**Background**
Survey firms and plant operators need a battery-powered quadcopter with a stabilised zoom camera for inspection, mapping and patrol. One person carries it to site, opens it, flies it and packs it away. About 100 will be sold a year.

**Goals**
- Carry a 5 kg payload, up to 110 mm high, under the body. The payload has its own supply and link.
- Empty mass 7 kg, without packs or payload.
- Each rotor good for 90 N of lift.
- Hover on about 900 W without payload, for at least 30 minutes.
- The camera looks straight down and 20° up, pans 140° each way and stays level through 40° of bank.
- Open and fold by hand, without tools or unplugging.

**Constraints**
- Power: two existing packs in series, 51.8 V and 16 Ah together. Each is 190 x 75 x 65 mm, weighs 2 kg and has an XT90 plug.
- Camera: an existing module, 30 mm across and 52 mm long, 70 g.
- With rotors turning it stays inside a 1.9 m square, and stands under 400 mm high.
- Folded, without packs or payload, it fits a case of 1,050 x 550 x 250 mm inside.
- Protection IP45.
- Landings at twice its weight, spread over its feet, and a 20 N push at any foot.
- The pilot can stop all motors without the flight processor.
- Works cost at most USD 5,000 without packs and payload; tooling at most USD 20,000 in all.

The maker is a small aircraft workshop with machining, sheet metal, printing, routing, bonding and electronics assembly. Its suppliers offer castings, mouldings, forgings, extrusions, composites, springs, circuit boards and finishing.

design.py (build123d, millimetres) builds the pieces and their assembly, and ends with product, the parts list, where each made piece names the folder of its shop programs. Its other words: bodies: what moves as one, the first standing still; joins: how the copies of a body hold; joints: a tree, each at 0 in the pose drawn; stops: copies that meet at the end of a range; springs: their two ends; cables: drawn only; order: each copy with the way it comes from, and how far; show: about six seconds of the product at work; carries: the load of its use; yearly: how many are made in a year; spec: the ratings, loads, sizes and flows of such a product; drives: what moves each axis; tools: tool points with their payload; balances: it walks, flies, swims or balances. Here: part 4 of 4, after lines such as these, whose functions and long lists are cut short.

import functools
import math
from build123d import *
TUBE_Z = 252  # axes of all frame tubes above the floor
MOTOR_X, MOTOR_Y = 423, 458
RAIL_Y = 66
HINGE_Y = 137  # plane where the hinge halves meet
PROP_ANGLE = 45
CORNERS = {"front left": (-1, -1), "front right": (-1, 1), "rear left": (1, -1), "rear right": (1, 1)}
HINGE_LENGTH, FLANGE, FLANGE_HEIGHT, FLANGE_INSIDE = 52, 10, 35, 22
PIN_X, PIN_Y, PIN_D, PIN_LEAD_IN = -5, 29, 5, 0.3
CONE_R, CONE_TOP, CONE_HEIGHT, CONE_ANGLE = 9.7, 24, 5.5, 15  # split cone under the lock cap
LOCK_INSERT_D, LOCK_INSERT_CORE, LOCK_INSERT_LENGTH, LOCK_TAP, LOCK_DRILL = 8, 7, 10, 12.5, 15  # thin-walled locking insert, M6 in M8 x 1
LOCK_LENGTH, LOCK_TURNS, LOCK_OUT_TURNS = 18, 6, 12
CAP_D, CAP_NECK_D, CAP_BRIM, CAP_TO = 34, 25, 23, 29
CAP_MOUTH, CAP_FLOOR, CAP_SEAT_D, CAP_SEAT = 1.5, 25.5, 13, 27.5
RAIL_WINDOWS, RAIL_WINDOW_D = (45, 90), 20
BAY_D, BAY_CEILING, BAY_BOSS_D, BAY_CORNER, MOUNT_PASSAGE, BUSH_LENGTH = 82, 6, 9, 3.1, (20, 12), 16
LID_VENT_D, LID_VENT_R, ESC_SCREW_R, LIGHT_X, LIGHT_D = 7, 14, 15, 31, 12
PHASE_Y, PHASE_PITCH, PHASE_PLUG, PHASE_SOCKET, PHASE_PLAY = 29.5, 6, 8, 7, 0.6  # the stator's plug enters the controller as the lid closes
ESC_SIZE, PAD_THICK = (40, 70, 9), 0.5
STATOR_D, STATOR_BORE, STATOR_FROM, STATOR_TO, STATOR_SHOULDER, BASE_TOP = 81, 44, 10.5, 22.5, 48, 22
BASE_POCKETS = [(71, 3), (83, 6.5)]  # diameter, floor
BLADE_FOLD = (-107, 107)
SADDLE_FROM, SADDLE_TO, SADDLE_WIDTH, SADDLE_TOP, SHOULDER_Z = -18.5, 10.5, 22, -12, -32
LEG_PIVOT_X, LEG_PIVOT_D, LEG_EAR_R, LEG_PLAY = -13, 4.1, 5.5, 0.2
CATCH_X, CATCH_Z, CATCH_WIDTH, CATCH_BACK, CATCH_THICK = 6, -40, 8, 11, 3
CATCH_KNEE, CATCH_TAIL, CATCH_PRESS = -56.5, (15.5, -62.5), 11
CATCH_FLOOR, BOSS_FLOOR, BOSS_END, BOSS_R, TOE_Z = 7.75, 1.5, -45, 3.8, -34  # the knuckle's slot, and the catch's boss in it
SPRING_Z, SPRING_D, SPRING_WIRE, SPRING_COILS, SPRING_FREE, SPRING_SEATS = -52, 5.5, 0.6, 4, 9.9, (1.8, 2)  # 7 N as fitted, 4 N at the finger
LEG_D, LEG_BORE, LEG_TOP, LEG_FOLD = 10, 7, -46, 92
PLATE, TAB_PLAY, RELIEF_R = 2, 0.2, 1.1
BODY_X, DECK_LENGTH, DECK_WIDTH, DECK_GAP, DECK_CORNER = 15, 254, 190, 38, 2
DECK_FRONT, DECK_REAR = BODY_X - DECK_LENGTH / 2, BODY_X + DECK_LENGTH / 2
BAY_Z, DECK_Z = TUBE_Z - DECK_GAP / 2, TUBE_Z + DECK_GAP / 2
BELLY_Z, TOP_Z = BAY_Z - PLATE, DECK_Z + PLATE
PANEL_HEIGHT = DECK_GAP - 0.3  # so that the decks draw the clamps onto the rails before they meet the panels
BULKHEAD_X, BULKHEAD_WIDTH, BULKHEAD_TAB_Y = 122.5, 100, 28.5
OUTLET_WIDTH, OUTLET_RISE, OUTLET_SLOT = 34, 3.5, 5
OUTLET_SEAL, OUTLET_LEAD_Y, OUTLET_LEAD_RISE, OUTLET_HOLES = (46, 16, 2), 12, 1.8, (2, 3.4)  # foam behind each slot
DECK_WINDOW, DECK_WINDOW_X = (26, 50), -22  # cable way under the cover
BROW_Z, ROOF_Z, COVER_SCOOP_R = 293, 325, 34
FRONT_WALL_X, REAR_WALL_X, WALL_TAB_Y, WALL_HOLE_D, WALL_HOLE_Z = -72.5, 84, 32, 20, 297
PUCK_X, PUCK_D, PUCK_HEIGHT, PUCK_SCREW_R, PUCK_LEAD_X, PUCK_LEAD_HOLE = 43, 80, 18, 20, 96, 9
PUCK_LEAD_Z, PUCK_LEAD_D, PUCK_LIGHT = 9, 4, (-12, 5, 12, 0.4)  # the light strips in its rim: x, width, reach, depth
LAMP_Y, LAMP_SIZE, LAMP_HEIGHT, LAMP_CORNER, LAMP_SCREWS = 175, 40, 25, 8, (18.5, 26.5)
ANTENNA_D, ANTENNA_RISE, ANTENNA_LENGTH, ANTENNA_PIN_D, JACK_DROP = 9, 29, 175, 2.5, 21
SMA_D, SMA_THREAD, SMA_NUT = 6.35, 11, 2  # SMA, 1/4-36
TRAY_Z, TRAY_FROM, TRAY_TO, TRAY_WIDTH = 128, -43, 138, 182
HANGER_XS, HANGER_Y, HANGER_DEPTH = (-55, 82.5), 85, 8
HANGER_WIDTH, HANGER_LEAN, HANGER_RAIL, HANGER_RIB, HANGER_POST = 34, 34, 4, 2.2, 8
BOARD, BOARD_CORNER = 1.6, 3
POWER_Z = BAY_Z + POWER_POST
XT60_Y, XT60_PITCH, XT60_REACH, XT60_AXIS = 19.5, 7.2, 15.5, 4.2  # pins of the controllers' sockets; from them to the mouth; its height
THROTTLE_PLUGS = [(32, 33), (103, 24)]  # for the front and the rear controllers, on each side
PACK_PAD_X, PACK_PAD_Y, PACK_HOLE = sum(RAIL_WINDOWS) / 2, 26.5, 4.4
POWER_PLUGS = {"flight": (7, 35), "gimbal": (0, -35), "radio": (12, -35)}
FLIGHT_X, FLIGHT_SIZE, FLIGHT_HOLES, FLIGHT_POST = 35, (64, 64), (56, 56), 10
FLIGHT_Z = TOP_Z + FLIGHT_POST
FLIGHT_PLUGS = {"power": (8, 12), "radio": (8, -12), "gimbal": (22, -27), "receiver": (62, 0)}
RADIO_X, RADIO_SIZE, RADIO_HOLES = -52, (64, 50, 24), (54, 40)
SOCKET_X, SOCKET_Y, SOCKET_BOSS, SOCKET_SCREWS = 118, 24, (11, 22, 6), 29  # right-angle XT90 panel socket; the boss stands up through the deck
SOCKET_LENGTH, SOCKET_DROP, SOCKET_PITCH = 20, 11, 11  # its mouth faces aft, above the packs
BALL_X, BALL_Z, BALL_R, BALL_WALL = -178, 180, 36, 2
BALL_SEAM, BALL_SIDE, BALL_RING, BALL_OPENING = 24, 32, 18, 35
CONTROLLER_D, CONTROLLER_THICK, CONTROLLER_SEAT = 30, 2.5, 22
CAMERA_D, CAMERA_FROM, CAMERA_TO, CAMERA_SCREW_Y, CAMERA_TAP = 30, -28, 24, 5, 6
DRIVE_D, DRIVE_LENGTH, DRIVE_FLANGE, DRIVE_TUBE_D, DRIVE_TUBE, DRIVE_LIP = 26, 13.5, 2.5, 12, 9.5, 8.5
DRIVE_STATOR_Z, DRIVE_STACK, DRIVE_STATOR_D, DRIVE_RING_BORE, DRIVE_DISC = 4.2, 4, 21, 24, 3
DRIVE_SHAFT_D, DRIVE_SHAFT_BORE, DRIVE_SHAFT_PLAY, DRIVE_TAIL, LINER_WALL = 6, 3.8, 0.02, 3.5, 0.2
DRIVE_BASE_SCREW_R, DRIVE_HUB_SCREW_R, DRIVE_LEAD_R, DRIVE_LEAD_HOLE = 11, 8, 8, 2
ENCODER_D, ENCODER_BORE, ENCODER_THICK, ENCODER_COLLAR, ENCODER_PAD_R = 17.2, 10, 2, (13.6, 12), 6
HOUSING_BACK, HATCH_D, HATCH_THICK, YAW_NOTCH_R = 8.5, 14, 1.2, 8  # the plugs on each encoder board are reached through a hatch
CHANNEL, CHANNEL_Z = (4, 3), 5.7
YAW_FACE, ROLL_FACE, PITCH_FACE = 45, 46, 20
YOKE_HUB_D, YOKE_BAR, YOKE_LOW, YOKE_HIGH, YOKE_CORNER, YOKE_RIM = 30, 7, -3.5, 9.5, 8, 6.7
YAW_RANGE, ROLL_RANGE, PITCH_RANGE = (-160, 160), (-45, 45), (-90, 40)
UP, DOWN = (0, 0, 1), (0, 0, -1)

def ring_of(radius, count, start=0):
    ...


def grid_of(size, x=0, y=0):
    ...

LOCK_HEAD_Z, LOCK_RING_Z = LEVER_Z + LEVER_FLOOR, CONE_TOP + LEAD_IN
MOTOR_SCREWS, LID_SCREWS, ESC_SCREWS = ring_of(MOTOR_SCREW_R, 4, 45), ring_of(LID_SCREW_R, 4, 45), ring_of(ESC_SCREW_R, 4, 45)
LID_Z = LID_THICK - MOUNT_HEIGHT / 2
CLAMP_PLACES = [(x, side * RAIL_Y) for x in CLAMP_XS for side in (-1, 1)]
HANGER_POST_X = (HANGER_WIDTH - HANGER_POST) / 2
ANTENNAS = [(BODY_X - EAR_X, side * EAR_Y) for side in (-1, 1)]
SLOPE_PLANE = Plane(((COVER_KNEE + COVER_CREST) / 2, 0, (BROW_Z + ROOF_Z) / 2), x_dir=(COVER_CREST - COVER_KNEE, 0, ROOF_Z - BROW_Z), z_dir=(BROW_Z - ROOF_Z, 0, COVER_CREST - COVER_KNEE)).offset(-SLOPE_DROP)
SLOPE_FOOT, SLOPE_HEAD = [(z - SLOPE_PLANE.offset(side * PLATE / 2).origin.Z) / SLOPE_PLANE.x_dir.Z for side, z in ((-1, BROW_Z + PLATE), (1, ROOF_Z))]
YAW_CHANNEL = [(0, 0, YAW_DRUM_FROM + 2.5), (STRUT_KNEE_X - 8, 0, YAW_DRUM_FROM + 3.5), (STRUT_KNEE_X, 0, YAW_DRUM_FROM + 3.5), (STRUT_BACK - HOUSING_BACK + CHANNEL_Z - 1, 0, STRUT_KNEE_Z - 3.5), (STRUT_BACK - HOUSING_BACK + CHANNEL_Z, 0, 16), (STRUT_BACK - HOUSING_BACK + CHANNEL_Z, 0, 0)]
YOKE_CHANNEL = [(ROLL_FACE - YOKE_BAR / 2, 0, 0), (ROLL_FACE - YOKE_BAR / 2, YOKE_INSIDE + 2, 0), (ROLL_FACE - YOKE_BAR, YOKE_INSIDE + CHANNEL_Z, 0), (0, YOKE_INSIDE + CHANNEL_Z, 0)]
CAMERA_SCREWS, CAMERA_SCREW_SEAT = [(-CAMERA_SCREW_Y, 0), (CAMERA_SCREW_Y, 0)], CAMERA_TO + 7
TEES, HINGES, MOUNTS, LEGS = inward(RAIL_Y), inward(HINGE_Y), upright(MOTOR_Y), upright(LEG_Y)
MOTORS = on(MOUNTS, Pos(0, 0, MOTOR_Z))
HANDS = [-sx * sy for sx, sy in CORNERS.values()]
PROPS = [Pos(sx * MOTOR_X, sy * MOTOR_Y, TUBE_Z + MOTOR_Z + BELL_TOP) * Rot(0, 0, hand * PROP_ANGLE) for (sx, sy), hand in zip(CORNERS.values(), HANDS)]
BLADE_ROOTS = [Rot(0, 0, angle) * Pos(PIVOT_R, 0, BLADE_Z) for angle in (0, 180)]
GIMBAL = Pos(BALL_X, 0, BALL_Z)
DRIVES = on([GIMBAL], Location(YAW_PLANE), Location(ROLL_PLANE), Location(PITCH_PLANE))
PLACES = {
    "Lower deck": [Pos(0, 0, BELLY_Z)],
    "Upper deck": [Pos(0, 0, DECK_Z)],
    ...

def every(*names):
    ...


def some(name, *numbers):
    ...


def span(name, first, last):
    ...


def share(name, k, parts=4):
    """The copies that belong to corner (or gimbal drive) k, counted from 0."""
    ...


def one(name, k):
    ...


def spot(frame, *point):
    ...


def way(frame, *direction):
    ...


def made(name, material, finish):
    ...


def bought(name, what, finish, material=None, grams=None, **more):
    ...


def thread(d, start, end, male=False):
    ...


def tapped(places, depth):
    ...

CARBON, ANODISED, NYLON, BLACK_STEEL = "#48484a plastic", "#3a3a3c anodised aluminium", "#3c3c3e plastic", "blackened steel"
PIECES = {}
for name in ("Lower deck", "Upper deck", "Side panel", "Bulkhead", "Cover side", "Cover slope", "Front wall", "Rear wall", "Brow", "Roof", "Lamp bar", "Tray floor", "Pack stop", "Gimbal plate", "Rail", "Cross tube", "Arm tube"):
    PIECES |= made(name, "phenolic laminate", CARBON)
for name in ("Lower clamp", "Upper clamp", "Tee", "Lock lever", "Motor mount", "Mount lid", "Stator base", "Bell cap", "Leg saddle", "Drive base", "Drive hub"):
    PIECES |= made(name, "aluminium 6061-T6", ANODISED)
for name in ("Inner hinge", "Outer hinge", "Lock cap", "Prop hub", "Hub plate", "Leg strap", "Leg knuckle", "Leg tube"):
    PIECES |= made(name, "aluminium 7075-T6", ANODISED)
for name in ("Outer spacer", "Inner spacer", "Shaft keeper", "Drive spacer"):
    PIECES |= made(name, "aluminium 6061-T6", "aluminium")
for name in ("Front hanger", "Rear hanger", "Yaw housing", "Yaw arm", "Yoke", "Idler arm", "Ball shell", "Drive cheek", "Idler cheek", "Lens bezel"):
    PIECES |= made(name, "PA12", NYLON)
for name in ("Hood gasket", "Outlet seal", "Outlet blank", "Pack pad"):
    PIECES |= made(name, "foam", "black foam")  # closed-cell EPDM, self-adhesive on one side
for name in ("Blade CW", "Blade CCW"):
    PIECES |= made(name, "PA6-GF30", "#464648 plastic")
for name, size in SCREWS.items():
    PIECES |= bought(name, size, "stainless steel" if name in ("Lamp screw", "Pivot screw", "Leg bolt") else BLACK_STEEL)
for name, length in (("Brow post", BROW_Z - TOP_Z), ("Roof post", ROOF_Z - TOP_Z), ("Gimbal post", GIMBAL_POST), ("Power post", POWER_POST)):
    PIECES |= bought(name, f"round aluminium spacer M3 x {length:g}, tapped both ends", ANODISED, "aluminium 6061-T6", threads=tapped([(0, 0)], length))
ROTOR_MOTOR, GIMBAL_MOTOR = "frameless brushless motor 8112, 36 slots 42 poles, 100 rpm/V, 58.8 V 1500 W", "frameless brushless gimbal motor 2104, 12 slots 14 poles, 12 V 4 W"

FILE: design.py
for piece in (
    made("Rotor shaft", "stainless steel 303", "stainless steel"),
    made("Pivot sleeve", "stainless steel 303", "stainless steel"),
    made("Leg catch", "aluminium 7075-T6", "aluminium"),
    made("Catch stud", "brass C360", "brass"),
    made("Catch spring", "stainless steel 304", "stainless steel"),
    made("Foot", "rubber EPDM", "#38383a rubber"),
    made("Power board", "FR4", "green"),
    made("Flight board", "FR4", "green"),
    bought("Grommet", "open rubber grommet for a 20 mm hole", "black rubber", "rubber EPDM"),
    bought("Tee bush", "flanged cable bush for a 20 mm hole", "black rubber", "rubber EPDM"),
    bought("Hinge bush", "flanged cable bush for a 19 mm hole", "black rubber", "rubber EPDM"),
    bought("Cable bush", "flanged oval cable bush for a 20 x 12 slot", "black rubber", "rubber EPDM"),
    bought("Wall grommet", "membrane grommet for a 20 mm hole, IP67", "black rubber", "rubber EPDM"),
    *[bought(name, "blind rivet ISO 15983 4 x 8", BLACK_STEEL, "stainless steel 304", set=True) for name in ("Tee rivet", "Socket rivet")],
    bought("Hinge pin", "ISO2338 5x35", "stainless steel"),
    bought("Friction bush", "slotted spring friction bush 5 x 6 x 17, 3 N m", "steel", "stainless spring steel 301"),
    bought("Lock insert", f"screw-locking thread insert, M6 in M8 x 1, {LOCK_INSERT_LENGTH} long", "stainless steel", "stainless steel 304", threads=[thread(LOCK_INSERT_D, (0, 0, LOCK_INSERT_LENGTH), (0, 0, 0), True), thread(6, (0, 0, LOCK_INSERT_LENGTH), (0, 0, 0))]),
    bought("Lock screw", f"captive socket head screw M6 x {LOCK_LENGTH}, grooved for a circlip", BLACK_STEEL, "alloy steel 42CrMo4", threads=[thread(6, (0, 0, CONE_TOP - LOCK_HEAD_Z), (0, 0, -LOCK_LENGTH), True)]),
    bought("Lock ring", "circlip DIN 471 6", BLACK_STEEL, "spring steel"),
    bought("Lock spring", "disc spring DIN 2093 A 12.5 x 6.2 x 0.7, free height 1", "stainless steel", "stainless spring steel 301"),
    bought("Lock washer", "bronze thrust washer 6.2 x 12 x 1", "bronze", "phosphor bronze"),
    bought("Rail dowel", "ISO2338 4x6", "stainless steel"),
    bought("Thermal pad", "thermal gap pad 40 x 70 x 0.5", "grey rubber", "silicone"),
    bought("Speed controller", "sensorless motor controller ESC 14S 58.8 V 60 A, potted IP67, with a phase socket and leads to an XT60 plug", "black plastic", "aluminium 6061-T6", 55, threads=tapped(ESC_SCREWS, 6)),
    bought("Navigation light", "LED navigation light 12 mm, 5 V 0.5 W", "#e8dfa8 plastic", "PC", 3),
    bought("Motor stator", ROTOR_MOTOR, "copper", "electrical steel M270-35A", 222),
    bought("Phase plug", "three-pole blind-mate power connector, 60 A", "black plastic", "PA6", 6),
    bought("Magnet ring", ROTOR_MOTOR, "#3a3a3c paint", "mild steel S235", 80),
    bought("Bearing outer ring", "BEARING 6901", "steel"),
    bought("Bearing inner ring", "BEARING 6901", "steel"),
    bought("Blade spring", "disc spring DIN 2093 C 16 x 8.2 x 0.4, free height 0.9", "stainless steel", "stainless spring steel 301"),
    bought("Blade washer", "acetal thrust washer 8.4 x 22 x 0.5", "black plastic", "acetal (POM)"),
    bought("Saddle dowel", "ISO2338 5x8", "stainless steel"),
    bought("Wave washer", "DIN137 M4", "stainless steel"),
    bought("Leg washer", "ISO7089 M4", "stainless steel"),
    bought("Leg nut", "ISO10511 M4", "stainless steel"),
    bought("Satellite receiver", "GNSS receiver with compass and latching arming switch, 5 V 1 W", "#303032 plastic", "ASA", 60, threads=tapped(ring_of(PUCK_SCREW_R, 3), 5)),
    bought("Lamp", "cube LED lamp with its own protected cell, 40 x 40 x 25, IP68", NYLON, "aluminium 6061-T6", 65, threads=tapped(grid_of(LAMP_SCREWS), -6)),
    bought("Lamp washer", "large washer 3.2 x 12 x 0.8", "stainless steel", "stainless steel 304"),
    bought("Antenna jack", "SMA bulkhead jack 1/4-36", "brass", "brass C360", 5, threads=[thread(SMA_D, (0, 0, 0), (0, 0, SMA_THREAD), True)]),
    bought("Jack nut", "SMA bulkhead nut 1/4-36", BLACK_STEEL, "brass C360", threads=[thread(SMA_D, (0, 0, 0), (0, 0, SMA_NUT))]),
    bought("Antenna", "2.4 GHz 5 dBi dipole antenna with SMA elbow", NYLON, "TPU", 18, threads=[thread(SMA_D, (0, 0, 0), (0, 0, 8))]),
    bought("Hanger insert", "INSERT M3x4", "brass"),
    bought("Pack belt", "hook-and-loop battery strap 20 x 450", "#2c2c2e fabric", "fabric", 10),
    bought("Pack socket", "XT90 anti-spark right-angle panel connector, 90 A, 120 A peak", "black plastic", "PA6", 14, threads=tapped([(0, side * SOCKET_SCREWS / 2) for side in (-1, 1)], -5)),
    bought("Radio", "encrypted mesh data and video radio with a stop contact, 12 V 6 W", "aluminium", "aluminium 6061-T6", 110, threads=tapped(grid_of(RADIO_HOLES), 5)),
    bought("Flight post", "anti-vibration mount M3 x 10, tapped both ends", "black rubber", "silicone", 1, threads=tapped([(0, 0)], FLIGHT_POST)),
    bought("Damper", "silicone gimbal damper ball 16 x 11.5", "#77777a rubber", "silicone"),
    bought("Safety cord", "stainless steel cord 1 x 60, closed to a loop with a crimp ferrule", "stainless steel", "stainless steel 304"),
    bought("Yoke screw", "TAPPING 2.2x9.5", BLACK_STEEL),
    bought("Cheek screw", "TAPPING 2.2x6.5", BLACK_STEEL),
    bought("Idler pin", "ISO2338 6x12", "stainless steel"),
    bought("Camera", "2K camera module with 10x optical zoom, 12 V 3 W", "black plastic", "PC", 70, threads=[thread(2, (CAMERA_TO, y, z), (CAMERA_TO - CAMERA_TAP, y, z)) for y, z in CAMERA_SCREWS]),
    bought("Lens window", "coated glass window 32 x 1.5", "clear", "glass"),
    bought("Gimbal controller", "gimbal controller module with gyro and CAN, 12 V 1 W", "green", "FR4", 5),
    bought("Drive stator", GIMBAL_MOTOR, "copper", "electrical steel M270-35A", 8),
    bought("Drive magnet ring", GIMBAL_MOTOR, "#3a3a3c paint", "mild steel S235", 7),
    bought("Drive bearing outer ring", "ball bearing MR106-2RS 6 x 10 x 3", "steel", "bearing steel 100Cr6"),
    bought("Drive bearing inner ring", "ball bearing MR106-2RS 6 x 10 x 3", "steel", "bearing steel 100Cr6"),
    bought("Drive spring", "wave washer for bearing preload 6.1 x 7.2, 6 N at 0.3", "stainless steel", "stainless spring steel 301"),
    bought("Hatch plug", "flush blanking plug for a 14 mm hole", NYLON, "TPE"),
    bought("Lead sleeve", "silicone cable sleeve, a bush for a 2 mm hole", "white rubber", "silicone"),
    bought("Shaft liner", "silicone cable sleeve, a bush for a 3.8 mm hole", "white rubber", "silicone"),
    bought("Drive clip", "DIN6799 5", BLACK_STEEL),
    bought("Encoder magnet", "diametric ring magnet 9 x 6 x 2", "nickel", "steel C45", 0.5),
    bought("Encoder board", "off-axis magnetic encoder module with three-phase driver, CAN and two plugs, 12 V 0.4 A", "green", "FR4", 1),
):
    PIECES |= piece


def put(copies, toward=UP, travel=60, **more):
    return {"put": [copies] if isinstance(copies, str) else copies, "from": list(toward), "travel": travel, **more}


def group(name, *steps):
    return {"group": name, "steps": [{"put": steps[0]["put"]}, *steps[1:]]}


def driven_in(copies, travel=30):
    """Screws and rivets, each along its own axis; those that come from the same side share a step."""
    sides = {}
    for copy in copies:
        name, _, number = copy.rpartition("-")
        sides.setdefault(tuple(way(PLACES[name][int(number) - 1], *UP)), []).append(copy)
    return [put(together, side, travel) for side, together in sides.items()]


# Rubber bushes, grommets and sleeves are drawn at the size to which their holes squeeze them
BODIES, JOINS, JOINTS, STOPS, SPRINGS, MOTOR_DRIVES, CORNER_STEPS, PROP_STEPS = {"frame": ["Lower deck-1"]}, [], [], [], [], [], [], []
for k, (corner, (sx, sy)) in enumerate(CORNERS.items()):
    c = functools.partial(one, k=k)
    of = functools.partial(share, k=k)
    hinge, leg, mount, prop = HINGES[k], LEGS[k], MOUNTS[k], PROPS[k]
    arm, rotor, outward, cross, rail = f"{corner} arm", f"{corner} rotor", (0, sy, 0), one("Cross tube", k // 2), one("Rail", k % 2)
    lugs, rivets, outer_rings, inner_rings, washers = of("Lug screw"), of("Socket rivet"), of("Bearing outer ring"), of("Bearing inner ring"), of("Blade washer")
    bushes = of("Hinge bush")
    blades = share("Blade CCW" if HANDS[k] > 0 else "Blade CW", k // 2, 2)
    BODIES |= {
        arm: [*map(c, ("Outer hinge", "Friction bush", "Arm tube", "Motor mount", "Cable bush", "Phase plug", "Mount lid", "Thermal pad", "Speed controller", "Navigation light", "Stator base", "Motor stator", "Outer spacer", "Leg saddle", "Leg strap")), *lugs[4:], *rivets[4:], *outer_rings, *of("Lid screw"), *of("Motor screw"), *of("Strap screw"), *of("Saddle dowel"), *of("Wave washer"), bushes[1]],
        f"{corner} lock": [*map(c, ("Lock lever", "Lock screw", "Lock ring", "Lock washer"))],
        f"{corner} cap": [c("Lock cap"), c("Lock spring")],
        rotor: [*map(c, ("Magnet ring", "Bell cap", "Rotor shaft", "Inner spacer", "Shaft keeper", "Shaft screw", "Prop hub", "Hub plate")), *inner_rings, *washers, *of("Hub screw"), *of("Pivot sleeve"), *of("Blade spring"), *of("Pivot screw")],
        f"{corner} leg": [*map(c, ("Leg knuckle", "Leg bolt", "Leg nut", "Catch spring", "Leg tube", "Foot")), *of("Leg washer"), *of("Catch stud")],
        f"{corner} catch": [c("Leg catch")],
    }
    JOINS += [
        [c("Tee"), rail, "clamp"], [c("Tee"), cross, "glue"], [c("Inner hinge"), cross, "clamp"], [c("Hinge pin"), c("Inner hinge"), "glue"], [c("Friction bush"), c("Outer hinge"), "press"],
        [c("Lock lever"), c("Lock screw"), "glue"], [c("Lock ring"), c("Lock screw"), "snap"],
        [c("Outer hinge"), c("Arm tube"), "clamp"], [c("Motor mount"), c("Arm tube"), "clamp"], [c("Leg strap"), c("Arm tube"), "clamp"], [c("Navigation light"), c("Mount lid"), "glue"],
        [c("Motor stator"), c("Stator base"), "glue"], [c("Magnet ring"), c("Bell cap"), "glue"], [c("Rotor shaft"), c("Bell cap"), "press"],
        [c("Cable bush"), c("Motor mount"), "press"], [c("Phase plug"), c("Stator base"), "glue"], [c("Leg tube"), c("Leg knuckle"), "glue"], [c("Foot"), c("Leg tube"), "press"],
        *[[ring, c("Stator base"), "glue"] for ring in outer_rings], *[[stud, c("Leg knuckle"), "glue"] for stud in of("Catch stud")],
        [c("Tee bush"), c("Tee"), "press"], [bushes[0], c("Inner hinge"), "press"], [bushes[1], c("Outer hinge"), "press"], *[[dowel, c("Leg saddle"), "press"] for dowel in of("Saddle dowel")],
    ]
    JOINTS += [
        {"name": f"{corner} lock", "type": "screw", "on": "frame", "moves": f"{corner} lock", "at": spot(hinge, 0, -CAP_TO, 0), "axis": [sx, 0, 0], "pitch": 1, "range": [0, 360 * LOCK_OUT_TURNS], "comes_out": True},
        {"name": f"{corner} cap", "type": "hinge", "on": f"{corner} lock", "moves": f"{corner} cap", "at": spot(hinge, 0, -CAP_FLOOR, 0), "axis": [sx, 0, 0], "holds_by": [c("Lock spring"), c("Lock washer")]},
        {"name": f"{corner} fold", "type": "hinge", "on": "frame", "moves": arm, "at": spot(hinge, PIN_X, PIN_Y, 0), "axis": way(hinge, *UP), "range": [0, 90], "after": {f"{corner} lock": 360 * LOCK_TURNS, rotor: PROP_ANGLE}, "holds_by": [c("Lock cap"), c("Outer hinge")]},
        {"name": rotor, "type": "hinge", "on": arm, "moves": rotor, "at": spot(prop, 0, 0, 0), "axis": [0, 0, HANDS[k]]},
        {"name": f"{corner} catch", "type": "hinge", "on": f"{corner} leg", "moves": f"{corner} catch", "at": spot(leg, CATCH_X, 0, CATCH_Z), "axis": way(leg, 0, 1, 0), "range": [0, CATCH_PRESS]},
    ]
    JOINTS.insert(-1, {"name": f"{corner} leg", "type": "hinge", "on": arm, "moves": f"{corner} leg", "at": spot(leg, LEG_PIVOT_X, 0, SHOULDER_Z), "axis": way(leg, 0, 1, 0), "range": [0, LEG_FOLD], "after": {f"{corner} catch": CATCH_PRESS}, "lifted": True, "holds_by": [c("Leg catch"), c("Leg saddle")]})
    for j, blade in enumerate(blades):
        BODIES[f"{corner} blade {j + 1}"] = [blade]
        JOINTS.append({"name": f"{corner} blade {j + 1}", "type": "hinge", "on": rotor, "moves": f"{corner} blade {j + 1}", "at": spot(prop * BLADE_ROOTS[j], 0, 0, 0), "axis": [0, 0, HANDS[k]], "range": list(BLADE_FOLD), "holds_by": [washers[2 * j + 1], blade]})
    STOPS += [
        *[{"joint": f"{corner} fold", "at": angle, "between": [c("Outer hinge"), c("Inner hinge")]} for angle in (0, 90)],
        {"joint": f"{corner} leg", "at": 0, "between": [c("Leg knuckle"), c("Leg saddle")]},
        {"joint": f"{corner} catch", "at": CATCH_PRESS, "between": [c("Leg catch"), c("Leg knuckle")]},
    ]
    SPRINGS.append({"copy": c("Catch spring"), "from": [f"{corner} leg", spot(leg, CATCH_FLOOR - SPRING_SEATS[0], 0, SPRING_Z)], "to": [f"{corner} catch", spot(leg, CATCH_BACK + SPRING_SEATS[1], 0, SPRING_Z)]})
    MOTOR_DRIVES.append({"joint": rotor, "by": [c("Motor stator"), c("Magnet ring")], "rated": 1.9, "peak": 3.8, "speed": 18900, "brake": False})
    CORNER_STEPS += [
        group(f"{corner} bell", put(c("Bell cap")), put(c("Rotor shaft")), put(c("Magnet ring"), DOWN)),
        group(f"{corner} motor", put(c("Stator base")), put([outer_rings[0], inner_rings[0]], DOWN), put([c("Outer spacer"), c("Inner spacer")], DOWN), put([outer_rings[1], inner_rings[1]], DOWN), put([c("Phase plug"), c("Motor stator")]), put(f"@{corner} bell"), put(c("Shaft keeper"), DOWN), put(c("Shaft screw"), DOWN)),
        group(f"{corner} outer hinge", put(c("Outer hinge")), put(c("Friction bush")), put(bushes[1], outward)),
        group(f"{corner} mount", put(c("Motor mount")), put(c("Cable bush"), (0, -sy, 0))),
        group(f"{corner} lid", put(c("Mount lid")), put([c("Thermal pad"), c("Navigation light")]), put(c("Speed controller")), put(of("Lid screw")[4:], DOWN)),
        group(f"{corner} saddle", put(c("Leg saddle")), put(of("Saddle dowel"))),
        group(f"{corner} leg", put(c("Leg knuckle")), put(c("Leg tube"), DOWN), put(c("Foot"), DOWN)),
        group(
            arm, put(c("Arm tube")), put(f"@{corner} outer hinge", (0, -sy, 0)), put(f"@{corner} mount", outward), *driven_in(lugs[4:] + rivets[4:]),
            put(f"@{corner} motor"), put(of("Motor screw"), DOWN), put(f"@{corner} lid", DOWN), put(of("Lid screw")[:4], DOWN),
            put(f"@{corner} saddle", DOWN), put(c("Leg strap")), put(of("Strap screw")), *driven_in(of("Wave washer")), put(f"@{corner} leg", DOWN), *driven_in(of("Leg washer")), *driven_in([c("Leg bolt")], 40), *driven_in([c("Leg nut")]),
            put(c("Catch spring"), outward, 20), put(c("Leg catch"), outward, 12), *driven_in(of("Catch stud")),
        ),
        group(f"{corner} lock", put(c("Lock screw")), *[put(c(name), (-sx, 0, 0)) for name in ("Lock lever", "Lock washer", "Lock spring", "Lock cap", "Lock ring")]),
        put(f"@{arm}", outward), put(c("Hinge pin")), put(f"@{corner} lock", (sx, 0, 0), 30),
    ]
    PROP_STEPS += [put(c("Prop hub")), put(of("Hub screw")), put(of("Pivot sleeve")), put(of("Blade spring")), put(washers[::2]), put(blades), put(washers[1::2]), put(c("Hub plate")), put(of("Pivot screw"))]

CROSS_STEPS, TEE_STEPS = [], []
for end, sx in enumerate((-1, 1)):
    ks = (2 * end, 2 * end + 1)
    sides = list(zip(ks, (-1, 1)))
    CROSS_STEPS += [
        *[group(f"inner hinge {k + 1}", put(one("Inner hinge", k)), put(one("Lock insert", k), (sx, 0, 0), 30), put(one("Hinge bush", 2 * k), (0, -sy, 0))) for k, sy in sides],
        group(
            f"cross {end + 1}", put(one("Cross tube", end)), *[put(one("Tee", k), (0, sy, 0), 90) for k, sy in sides], *[put(f"@inner hinge {k + 1}", (0, sy, 0), 90) for k, sy in sides],
            put([one("Tee bush", k) for k in ks], (-sx, 0, 0)), *driven_in([copy for k in ks for copy in share("Tee rivet", k) + share("Lug screw", k)[2:4] + share("Socket rivet", k)[2:4]]),
        ),
    ]
    TEE_STEPS += driven_in([copy for k in ks for copy in share("Socket rivet", k)[:2] + share("Lug screw", k)[:2]])

GIMBAL_AXES = {"yaw": ("frame", UP, YAW_RANGE), "roll": ("yaw", (1, 0, 0), ROLL_RANGE), "pitch": ("roll", (0, 1, 0), PITCH_RANGE)}
HOUSINGS = ("Yaw housing-1", "Yaw arm-1", "Yoke-1")
BODIES |= {
    "yaw": ["Yaw arm-1"],
    "roll": ["Yoke-1", "Idler arm-1", *every("Yoke screw"), "Drive bearing outer ring-7"],
    "pitch": [*every("Ball shell", "Drive cheek", "Idler cheek", "Cheek screw", "Idler pin", "Camera", "Camera screw", "Lens window", "Lens bezel", "Gimbal controller"), "Drive bearing inner ring-7"],
}
DRIVE_STEPS = []
for k, (axis, (parent, direction, travel)) in enumerate(GIMBAL_AXES.items()):
    c = functools.partial(one, k=k)
    of = functools.partial(share, k=k, parts=3)
    front, back, outer_rings, inner_rings = way(DRIVES[k], *UP), way(DRIVES[k], *DOWN), of("Drive bearing outer ring"), of("Drive bearing inner ring")
    BODIES[parent] += [*map(c, ("Drive base", "Lead sleeve", "Drive stator", "Drive spacer", "Encoder board", "Hatch plug")), *outer_rings, *of("Drive base screw")]
    BODIES[axis] += [*map(c, ("Drive hub", "Shaft liner", "Drive magnet ring", "Drive spring", "Drive clip", "Encoder magnet")), *inner_rings, *of("Drive hub screw")]
    JOINS += [[c("Drive stator"), c("Drive base"), "glue"], [c("Drive magnet ring"), c("Drive hub"), "glue"], [c("Encoder magnet"), c("Drive hub"), "glue"], [c("Encoder board"), c("Drive base"), "glue"], [c("Drive clip"), c("Drive hub"), "snap"], *[[ring, c("Drive base"), "glue"] for ring in outer_rings]]
    JOINS += [[c("Lead sleeve"), c("Drive base"), "press"], [c("Shaft liner"), c("Drive hub"), "press"], [c("Hatch plug"), HOUSINGS[k], "press"], *[[ring, c("Drive hub"), "glue"] for ring in inner_rings]]
    JOINTS.append({"name": axis, "type": "hinge", "on": parent, "moves": axis, "at": spot(GIMBAL, 0, 0, 0), "axis": list(direction), "range": list(travel)})
    MOTOR_DRIVES.append({"joint": axis, "by": [c("Drive stator"), c("Drive magnet ring")], "rated": 0.03, "peak": 0.05, "speed": 90, "brake": False})
    DRIVE_STEPS += [
        group(f"{axis} rotor", put(c("Drive hub")), put(c("Shaft liner"), front), put(c("Drive magnet ring"), back)),
        group(f"{axis} drive", put(c("Drive base")), put(c("Lead sleeve"), back), put([outer_rings[0], inner_rings[0]], back), put(c("Drive spacer"), back), put([outer_rings[1], inner_rings[1]], back), put(c("Drive stator"), front), put(f"@{axis} rotor", front), put(c("Drive spring"), back), put(c("Drive clip"), way(DRIVES[k], -1, 0, 0), 20), put(c("Encoder magnet"), back), put(c("Encoder board"), back)),
    ]
MIDDLE_CLAMPS = some("Lower clamp", 3, 4)
JOINS += [
    # the knurled inserts are melted in
    *[[insert, hanger, "press"] for i, hanger in enumerate(every("Front hanger", "Rear hanger")) for insert in some("Hanger insert", 2 * i + 1, 2 * i + 2, 2 * i + 9, 2 * i + 10, i + 21)],
    *[[one("Hanger insert", 16 + i), one("Front hanger", i // 2), "press"] for i in range(4)],
    *[[one("Upper clamp", i), one("Rail", i % 2), "clamp"] for i in range(len(CLAMP_PLACES))],
    *[[one("Grommet", i), one("Rail", i // 2), "press"] for i in range(4)],
    *[[dowel, clamp, "press"] for dowel, clamp in zip(every("Rail dowel"), MIDDLE_CLAMPS)],
    # The hood's plates are bonded into one shell with a fillet of black epoxy; the seams of the bay get a bead of silicone
    *[[plate, side, "glue"] for plate in every("Cover slope", "Brow", "Roof") for side in every("Cover side")],
    ["Front wall-1", "Brow-1", "glue"], ["Rear wall-1", "Roof-1", "glue"], ["Wall grommet-1", "Rear wall-1", "press"], ["Hood gasket-1", "Upper deck-1", "glue"],
    ["Outlet seal-1", "Bulkhead-1", "glue"], ["Outlet blank-1", "Bulkhead-2", "glue"], ["Pack pad-1", "Pack stop-1", "glue"],
    *[[damper, plate, "snap"] for damper in every("Damper") for plate in ("Gimbal plate-1", "Yaw housing-1")],
    *[["Pack belt-1", hanger, "tie"] for hanger in every("Rear hanger")],
    ["Safety cord-1", "Yaw housing-1", "tie"],
    ["Lens window-1", "Ball shell-1", "glue"], ["Lens bezel-1", "Lens window-1", "glue"], ["Gimbal controller-1", "Idler cheek-1", "glue"], ["Idler pin-1", "Idler cheek-1", "glue"], ["Drive bearing outer ring-7", "Idler arm-1", "glue"],
]

LEFT, RIGHT, FORE, AFT = (0, -1, 0), (0, 1, 0), (-1, 0, 0), (1, 0, 0)
BROW_SWING = {"at": spot(Location(SLOPE_PLANE), SLOPE_FOOT, 0, -PLATE / 2), "axis": list(RIGHT), "angle": 10}
ORDER = [
    *[group(f"hanger {i + 1}", put(hanger), *driven_in(some("Hanger insert", 2 * i + 1, 2 * i + 2, 2 * i + 9, 2 * i + 10, i + 21, *([2 * i + 17, 2 * i + 18] if i < 2 else [])), 10)) for i, hanger in enumerate(every("Front hanger", "Rear hanger"))],
    *[group(f"rail {i + 1}", put(one("Rail", i)), put(share("Grommet", i, 2), (RIGHT, LEFT)[i], 20)) for i in range(2)],
    *CROSS_STEPS,
    # The rivet holes clock the rails before the lugs are drawn tight; a draw cord is left in each way of the harness.
    group("H frame", put("@cross 1"), put("@rail 1", AFT), put("@rail 2", AFT), put("@cross 2", AFT), *TEE_STEPS),
    group("front bulkhead", put("Bulkhead-1"), put("Outlet seal-1", AFT)),
    group("rear bulkhead", put("Bulkhead-2"), put("Outlet blank-1", FORE)),
    group("upper deck", put("Upper deck-1"), put("Hood gasket-1"), put(every("Brow post", "Roof post", "Flight post")), put(span("Post screw", 1, 6) + span("Board screw", 13, 16), DOWN)),
    group("roof", put("Roof-1"), put("Satellite receiver-1"), put(every("Receiver screw"), DOWN)),
    group("rear wall", put("Rear wall-1"), put("Wall grommet-1", AFT, 20)),
    group("hood", put("Cover slope-1"), put("Cover side-1", LEFT), put("Cover side-2", RIGHT), put("Brow-1", way(Rot(0, BROW_SWING["angle"], 0), *FORE), turn=BROW_SWING), put("@roof"), put("Front wall-1", DOWN), put("@rear wall", DOWN)),
    group("pack stop", put("Pack stop-1"), put("Pack pad-1", AFT)),
    *DRIVE_STEPS,
    group("pitch cheek", put("Drive cheek-1"), put("@pitch drive", RIGHT), put(share("Drive hub screw", 2, 3), LEFT)),
    group("idler cheek", put("Idler cheek-1"), put("Idler pin-1", LEFT), put("Gimbal controller-1", RIGHT)),
    group("ball", put("Ball shell-1"), put("Camera-1", FORE, 70), put(every("Camera screw"), AFT), put("Lens window-1", FORE), put("Lens bezel-1", FORE), put("@pitch cheek", RIGHT), put("@idler cheek", LEFT), *driven_in(every("Cheek screw"))),
    group("idler arm", put("Idler arm-1"), put(["Drive bearing outer ring-7", "Drive bearing inner ring-7"], RIGHT)),
    # Each lead is drawn through its shaft and channel with bare crimp contacts, which are clipped into their plug at the hatch.
    group(
        "gimbal", put("Yaw housing-1"), put("@yaw drive", DOWN), put(share("Drive base screw", 0, 3)), put("Yaw arm-1", DOWN), put(share("Drive hub screw", 0, 3), DOWN),
        put("@roll drive", FORE), put(share("Drive base screw", 1, 3), AFT), put("Yoke-1", FORE), put(share("Drive hub screw", 1, 3), FORE),
        put("@ball", LEFT, 90), put(share("Drive base screw", 2, 3), RIGHT), put("@idler arm", LEFT), put(every("Yoke screw"), LEFT),
        *[put(plug, side, 10) for plug, side in zip(every("Hatch plug"), (UP, AFT, RIGHT))],
    ),
    group("gimbal mount", put("Gimbal plate-1"), put(every("Gimbal post")), put(span("Post screw", 7, 10), DOWN), put(every("Damper"), DOWN, 20), put("@gimbal", DOWN, 20)),
    {"put": ["Lower deck-1"]},
    put(every("Pack socket"), DOWN), put(span("Unit screw", 1, 4)), put(every("Power post", "Radio")), put(span("Board screw", 1, 6) + span("Unit screw", 5, 8), DOWN), put("Power board-1"), put(span("Board screw", 7, 12)),
    put(every("Lower clamp")), put("Lamp bar-1", DOWN), put(every("Deck screw"), DOWN), put(every("Rail dowel")), put(every("Lamp"), DOWN), put(every("Lamp washer")), put(every("Lamp screw")),
    *[put(f"@hanger {i + 1}", DOWN) for i in range(4)], put(span("Hanger screw", 1, 8)),
    put("Tray floor-1", DOWN), put(span("Hanger screw", 9, 16), DOWN), put("@pack stop", FORE), put(span("Hanger screw", 17, 20), FORE), {"put": ["Pack belt-1"], "in_place": "threaded"},
    # The arms go on while the bay is open, so that their leads are drawn in and plugged.
    put("@H frame"), put(every("Upper clamp")), *CORNER_STEPS,
    put(every("Side panel")), put("@front bulkhead"), put("@rear bulkhead"), put("@upper deck"), put(every("Clamp screw")),
    put(every("Antenna jack"), DOWN), put(every("Jack nut")), put(every("Antenna")), put("Flight board-1"), put(span("Board screw", 17, 20)),
    put("@gimbal mount", DOWN, 100), put(span("Post screw", 17, 20)), {"put": ["Safety cord-1"], "in_place": "threaded"}, put("@hood"), put(span("Post screw", 11, 16)),
    *PROP_STEPS,
]


def cable(d, finish, *points):
    return {"d": d, "finish": finish, "through": [[body, list(place), list(heading)] for body, place, heading in points]}


def local(body, frame, place, heading):
    return body, spot(frame, *place), way(frame, *heading)


def through_channel(body, points):
    """A cable's points at the middle of each straight of a gimbal channel."""
    return [local(body, GIMBAL, (Vector(a) + Vector(b)) / 2, (Vector(b) - Vector(a)).normalized()) for a, b in points]


# Supply rails:
#   51.8 V (58.8 V full), 30 A at full mass: two 7-cell 16 Ah packs with their own cell protection, which lie in the tray for a flight, in series
#     through the two XT90 sockets, by 8 AWG leads to the power board; the flight board reads its shunts and holds the sum to 90 A but for seconds.
#     From there a 40 A fuse, an XT60 plug and a 14 AWG pair (28.5 A at the peak) to each 60 A speed controller, and the phase plug and three
#     14 AWG leads (40 A at the peak) to its stator. Each navigation light hangs on its controller's 5 V output.
#   5 V, 2 x 0.8 A: two converters, each behind its own fuse, by the ribbon to the flight board (0.3 A), and on to the satellite receiver (0.2 A).
#   12 V, 0.8 A: a converter behind its own fuse, to the radio (0.5 A).
#   12 V, 1.6 A: a converter behind its own fuse, then a 2 A fuse and a 26 AWG pair through the hollow shafts, plugged from one encoder and
#     driver board to the next, to the gimbal controller and the camera (1.35 A in all); three phase leads from each driver board to its stator.
#   All four converters work to 75 V and bear 100 V, above what the bus's surge diode lets through.
# Signals: the flight board's four throttle outputs pass the stop gate, the ribbon and the power board, then run beside each pair to the controllers.
#   A screened CAN pair links the flight board, the three driver boards, the gimbal controller and the camera; an unbroken coax brings the video to the radio.
# Stop: the latching arming button on the receiver and the radio's stop contact lie in series and hold the gate open, without the processor;
#   either one takes the throttle from all four controllers, which then switch off. A lost link lands; the lamps have their own cells.
RED, BLACK, WHITE, GREY = "red rubber", "black rubber", "white rubber", "grey rubber"
POWER_TOP, FLIGHT_TOP, RADIO_TOP = POWER_Z + BOARD, FLIGHT_Z + BOARD, BAY_Z + RADIO_SIZE[2]
BEND, LEAD_APART, PASSAGE_APART = 12, 2, 4.5
# The leads of an arm lie in a spiral-set sleeve, which gives the 42 mm that the fold takes and draws them back in
SPIRAL_R, SPIRAL_FROM, SPIRAL_TO, SPIRAL_TURNS, SPIRAL_LEAD_IN = 9, 215, 345, 2, 26


def spiral(body, x, sy, start):
    step, rise = 90, (SPIRAL_TO - SPIRAL_FROM) / (2 * math.pi * SPIRAL_TURNS)
    for turned in range(0, 360 * SPIRAL_TURNS + 1, step):
        across, up = math.cos(math.radians(start + turned)), math.sin(math.radians(start + turned))
        yield body, (round(x + SPIRAL_R * across, 3), round(sy * (SPIRAL_FROM + rise * math.radians(turned)), 3), round(TUBE_Z + SPIRAL_R * up, 3)), (round(-SPIRAL_R * up, 3), round(sy * rise, 3), round(SPIRAL_R * across, 3))


CABLES = []
for k, (corner, (sx, sy)) in enumerate(CORNERS.items()):
    arm, mount, window, outward = f"{corner} arm", MOUNTS[k], RAIL_WINDOWS[k // 2], (0, sy, 0)
    esc_z = LID_Z + PAD_THICK + ESC_SIZE[2] / 2
    for d, finish, side in ((3.5, RED, sx * sy), (3.5, BLACK, -sx * sy), (2, WHITE, 0)):
        apart, lift = side * LEAD_APART, -LEAD_APART / 2 if side else LEAD_APART
        x, rail_y, z = sx * (MOTOR_X - apart), sy * (RAIL_Y + apart), TUBE_Z + lift
        plug_x, plug_y = THROTTLE_PLUGS[k // 2]
        start = [("frame", (window - sx * side * XT60_PITCH / 2, sy * (XT60_Y + XT60_REACH), POWER_TOP + XT60_AXIS), outward)] if side else [("frame", (plug_x, sy * plug_y, POWER_TOP), UP)]
        CABLES.append(cable(
            d, finish, *start, ("frame", (window - sx * apart, rail_y - sy * BEND, z), outward), ("frame", (window + sx * (BEND - apart), rail_y, z), (sx, 0, 0)),
            ("frame", (x - sx * BEND, rail_y, z), (sx, 0, 0)), ("frame", (x, rail_y + sy * BEND, z), outward), ("frame", (x, sy * (HINGE_Y - 2 * FLANGE), z), outward),
            (arm, (x, sy * (SPIRAL_FROM - SPIRAL_LEAD_IN), z), outward), *spiral(arm, sx * MOTOR_X, sy, math.degrees(math.atan2(lift, -sx * apart)) + 45),
            *[local(arm, mount, (along, sx * sy * side * PASSAGE_APART, height), AFT) for along, height in ((SPIRAL_TO + SPIRAL_LEAD_IN - MOTOR_Y, 0), (-BAY_D / 2, 0), (-ESC_SIZE[0] / 2, esc_z))],
        ))
    for phase in (-1, 0, 1):
        CABLES.append(cable(3.5, BLACK, *[local(arm, MOTORS[k], (phase * PHASE_PITCH, PHASE_Y, z), UP) for z in (BASE_POCKETS[0][1] + 1, STATOR_FROM - 2)]))
    CABLES.append(cable(1.2, WHITE, local(arm, mount, (ESC_SIZE[0] / 2, -1.5 * LIGHT_D, esc_z - 2), AFT), local(arm, mount, (LIGHT_X, -LIGHT_D / 2 - 1, esc_z - 2), RIGHT)))
socket_top = BELLY_Z + SOCKET_BOSS[2]
for side, finish in ((1, RED), (-1, BLACK)):
    socket, pad = Vector(SOCKET_X, side * (SOCKET_Y + SOCKET_PITCH / 2), socket_top), Vector(PACK_PAD_X, side * PACK_PAD_Y, POWER_TOP)
    crest = ((socket.X + pad.X) / 2, (socket.Y + pad.Y) / 2, DECK_Z - 6), (pad.X - socket.X, pad.Y - socket.Y, 0)
    CABLES.append(cable(6, finish, ("frame", socket, UP), ("frame", *crest), ("frame", pad, DOWN)))
link_y, (_, ribbon_y), (_, data_y) = SOCKET_Y - SOCKET_PITCH / 2, FLIGHT_PLUGS["power"], FLIGHT_PLUGS["radio"]
CABLES += [
    cable(6, BLACK, ("frame", (SOCKET_X, -link_y, socket_top), UP), ("frame", (SOCKET_X, 0, socket_top + link_y), RIGHT), ("frame", (SOCKET_X, link_y, socket_top), DOWN)),
    cable(1, GREY, ("frame", (*POWER_PLUGS["flight"], POWER_TOP), UP), ("frame", (-4, 24, DECK_Z - 10), (-1, -1, 0)), ("frame", (DECK_WINDOW_X + 8, ribbon_y, TOP_Z), UP), ("frame", (-3, ribbon_y, FLIGHT_TOP + 12), AFT), ("frame", (*FLIGHT_PLUGS["power"], FLIGHT_TOP), DOWN)),
    cable(2.5, RED, ("frame", (*POWER_PLUGS["radio"], POWER_TOP), UP), ("frame", (-4, -18, RADIO_TOP + 9), (-1, 0.9, 0)), ("frame", (DECK_WINDOW_X - 4, 0, RADIO_TOP), DOWN)),
    cable(2.5, GREY, *[("frame", (DECK_WINDOW_X - 4, data_y, z), UP) for z in (RADIO_TOP, FLIGHT_TOP - 2)], ("frame", (-9, data_y, FLIGHT_TOP + 14), AFT), ("frame", (*FLIGHT_PLUGS["radio"], FLIGHT_TOP), DOWN)),
    cable(
        PUCK_LEAD_D, BLACK, ("frame", (PUCK_X + PUCK_D / 2 + 1, 0, ROOF_Z + PLATE + PUCK_LEAD_Z), AFT), *[("frame", (PUCK_LEAD_X + 1, 0, z), DOWN) for z in (ROOF_Z - 3, WALL_HOLE_Z + BEND)], ("frame", (REAR_WALL_X + 1, 0, WALL_HOLE_Z), FORE),
        ("frame", (FLIGHT_X + BEND, -2 * BEND, ROOF_Z - 8), FORE), ("frame", (FLIGHT_X - BEND / 2, 0, ROOF_Z - 8), RIGHT), ("frame", (FLIGHT_X + BEND, BEND, ROOF_Z - 14), (1, -0.3, -0.5)), ("frame", (*FLIGHT_PLUGS["receiver"], FLIGHT_TOP), DOWN),
    ),
]
radio_front, outlet_x, outlet_z = RADIO_X - RADIO_SIZE[0] / 2, BODY_X - BULKHEAD_X, BAY_Z + PANEL_HEIGHT / 2
for side in (-1, 1):
    x, y = ANTENNAS[side > 0]
    CABLES.append(cable(
        OUTLET_HOLES[0], BLACK, *[("frame", (along, side * OUTLET_LEAD_Y, outlet_z + OUTLET_LEAD_RISE), FORE) for along in (radio_front, outlet_x)], ("frame", (DECK_FRONT - 6, side * 30, BELLY_Z + 8), (0, side * 0.8, -0.6)),
        ("frame", (DECK_FRONT + 2, side * 76, BELLY_Z - 21), (0.35, side * 0.85, -0.4)), ("frame", (x - 8, y - side * 5, BELLY_Z - JACK_DROP - 10), (0.8, side * 0.6, 0)), ("frame", (x, y, BELLY_Z - JACK_DROP), UP),
    ))
CORE, PHASE_CORE, (YAW_DRIVE, ROLL_DRIVE, PITCH_DRIVE) = 0.8, 0.7, DRIVES
CORE_BEND, GAP_Y = 3, (CAMERA_D / 2 + BALL_RING) / 2


def onto_encoder(body, drive, apart):
    """From the channel to a plug on the back of a drive's encoder board; apart is the lead's place in the flat bundle."""
    return [local(body, drive, (ENCODER_PAD_R + CORE_BEND, apart, -CHANNEL_Z - 0.3), FORE), local(body, drive, (ENCODER_PAD_R, apart, -DRIVE_TAIL), UP)]

def into_shaft(body, drive, apart, from_plug=True):
    """Into the hollow shaft, in a loop from the board's other plug or straight from the channel."""
    start = [((-ENCODER_PAD_R, 0), DOWN), ((-CORE_BEND, -CORE_BEND), AFT)] if from_plug else [((CORE_BEND, -CORE_BEND), FORE)]
    return [local(body, drive, (x, apart, z - DRIVE_TAIL), heading) for (x, z), heading in (*start, ((0, 0), UP))]


def in_ball(x, *points):
    return [local("pitch", GIMBAL, (x, y, z), heading) for y, z, heading in points]


def gimbal_ways(apart):
    """From the front bulkhead to the yaw drive, on to the roll and the pitch drive, and in a loop over the camera, which lets the cheeks be held off."""
    yaw_way, yoke_x, yoke_y, z = [(x, apart, z) for x, _, z in YAW_CHANNEL], YOKE_CHANNEL[0][0], YOKE_CHANNEL[-1][1], outlet_z + OUTLET_RISE
    return (
        [*[("frame", (x, apart, z), FORE) for x in (outlet_x + 8, BALL_X + YAW_NOTCH_R + 6)], local("frame", YAW_DRIVE, (YAW_NOTCH_R, -apart, -HOUSING_BACK - 1), UP)],
        [local("yaw", YAW_DRIVE, (0, -apart, DRIVE_LENGTH), UP), local("yaw", GIMBAL, (CORE_BEND, apart, YAW_CHANNEL[0][2] - 0.2), AFT), *through_channel("yaw", list(zip(yaw_way, yaw_way[1:-1]))[1:]), local("yaw", ROLL_DRIVE, (YAW_CHANNEL[-2][2] - 2, apart, -CHANNEL_Z), FORE)],
        [local("roll", GIMBAL, (x, y, apart), heading) for x, y, heading in ((yoke_x + CORE_BEND, 0, FORE), (yoke_x, CORE_BEND, RIGHT), (yoke_x, yoke_y - 5.5, RIGHT), (yoke_x - 5.5, yoke_y, FORE), (YOKE_HUB_D / 2, yoke_y, FORE))],
        [local("pitch", GIMBAL, (0, PITCH_FACE, apart), LEFT), *in_ball(apart, (GAP_Y, apart + 4, UP), (GAP_Y, CAMERA_D / 2, UP), (2, BALL_R - 7, LEFT))],
    )


SOURCES = {
    **{finish: [("frame", (POWER_PLUGS["gimbal"][0] + dx, POWER_PLUGS["gimbal"][1], POWER_TOP), UP), ("frame", (-14, dx - 28, RADIO_TOP + 5), (-1, 0.6, 0))] for finish, dx in ((RED, 1.25), (BLACK, -1.25))},
    GREY: [("frame", (*FLIGHT_PLUGS["gimbal"], FLIGHT_TOP), UP), ("frame", (0, -22, FLIGHT_TOP + 10), FORE), ("frame", (DECK_WINDOW_X, -19, TOP_Z), DOWN)],
}
for n, finish in enumerate((BLACK, RED, GREY)):
    apart = (1.5 - n) * CORE
    to_yaw, to_roll, to_pitch, to_ball = gimbal_ways(apart)
    CABLES += [
        cable(CORE, finish, *SOURCES[finish], ("frame", (RADIO_X, apart, RADIO_TOP + 5), FORE), ("frame", (radio_front, apart, RADIO_TOP + 3), FORE), *to_yaw, local("frame", YAW_DRIVE, (YAW_NOTCH_R, -apart, -DRIVE_TAIL), UP)),
        cable(CORE, finish, *into_shaft("frame", YAW_DRIVE, -apart), *to_roll, *onto_encoder("yaw", ROLL_DRIVE, apart)),
        cable(CORE, finish, *into_shaft("yaw", ROLL_DRIVE, apart), *to_pitch, *onto_encoder("roll", PITCH_DRIVE, apart)),
        cable(CORE, finish, *into_shaft("roll", PITCH_DRIVE, apart), *to_ball, *in_ball(apart, (-GAP_Y, CAMERA_D / 2, DOWN), (-GAP_Y, 6, DOWN), (CONTROLLER_THICK - CONTROLLER_SEAT, 6 - CORE_BEND, LEFT))),
        cable(CORE, finish, *in_ball(apart + 6, (CONTROLLER_THICK - CONTROLLER_SEAT, 6 - CORE_BEND, RIGHT), (-GAP_Y, 6, UP), (-GAP_Y, CAMERA_D / 2, UP), (-GAP_Y / 2, BALL_R - 11, RIGHT), (0, CAMERA_D / 2, DOWN))),
    ]
apart = -1.5 * CORE
to_yaw, to_roll, to_pitch, to_ball = gimbal_ways(apart)
CABLES.append(cable(
    CORE, WHITE, ("frame", (radio_front, apart, outlet_z + OUTLET_RISE), FORE), *to_yaw, *into_shaft("frame", YAW_DRIVE, -apart, False), *to_roll, *into_shaft("yaw", ROLL_DRIVE, apart, False),
    *to_pitch, *into_shaft("roll", PITCH_DRIVE, apart, False), *to_ball, *in_ball(apart, (-5, BALL_R - 14, DOWN), (-5, math.sqrt(CAMERA_D**2 / 4 - 5**2), DOWN)),
))
for (parent, _, _), drive in zip(GIMBAL_AXES.values(), DRIVES):
    for x, y in ring_of(0.45, 3):
        CABLES.append(cable(PHASE_CORE, RED, *[local(parent, drive, (DRIVE_LEAD_R + x, y, z), UP) for z in (ENCODER_THICK - DRIVE_TAIL, DRIVE_STATOR_Z - 1)]))


def rotors(turns):
    return {f"{corner} rotor": 360 * turns for corner in CORNERS}


product = {
    "name": "Folding H-frame industrial quadcopter with camera gimbal",
    "yearly": 100,
    "pieces": PIECES,
    "bodies": BODIES,
    "joins": JOINS,
    "joints": JOINTS,
    "stops": STOPS,
    "springs": SPRINGS,
    "drives": MOTOR_DRIVES,
    "tools": [{"on": "Tray floor-1", "at": [sum(HANGER_XS) / 2 + HANGER_LEAN - HANGER_POST_X, 0, TRAY_Z - PLATE], "payload_kg": 5}],  # it hangs under the floor, and has its own supply and link
    "balances": True,
    "cables": CABLES,
    "order": ORDER,
    "carries": [{"on": ["Tray floor-1"], "newtons": 90}],  # two packs of 2 kg and the 5 kg payload
    "show": [
        {"move": {**rotors(1), "pitch": -30}, "seconds": 1.5},
        {"move": {**rotors(3), "yaw": 90, "pitch": -60, "roll": 20}, "seconds": 1.5, "steady": True},
        {"move": {**rotors(6), "yaw": -90, "pitch": -85, "roll": -20}, "seconds": 2, "steady": True},
        {"move": {**rotors(8), "yaw": 0, "pitch": 0, "roll": 0}, "seconds": 1.5},
    ],
    "spec": {"grams": 7000, "volts": 51.8, "watts": 900, "ip": 45, "loads": [{"on": "Prop hub-1", "newtons": 90, "way": list(UP)}]},
}
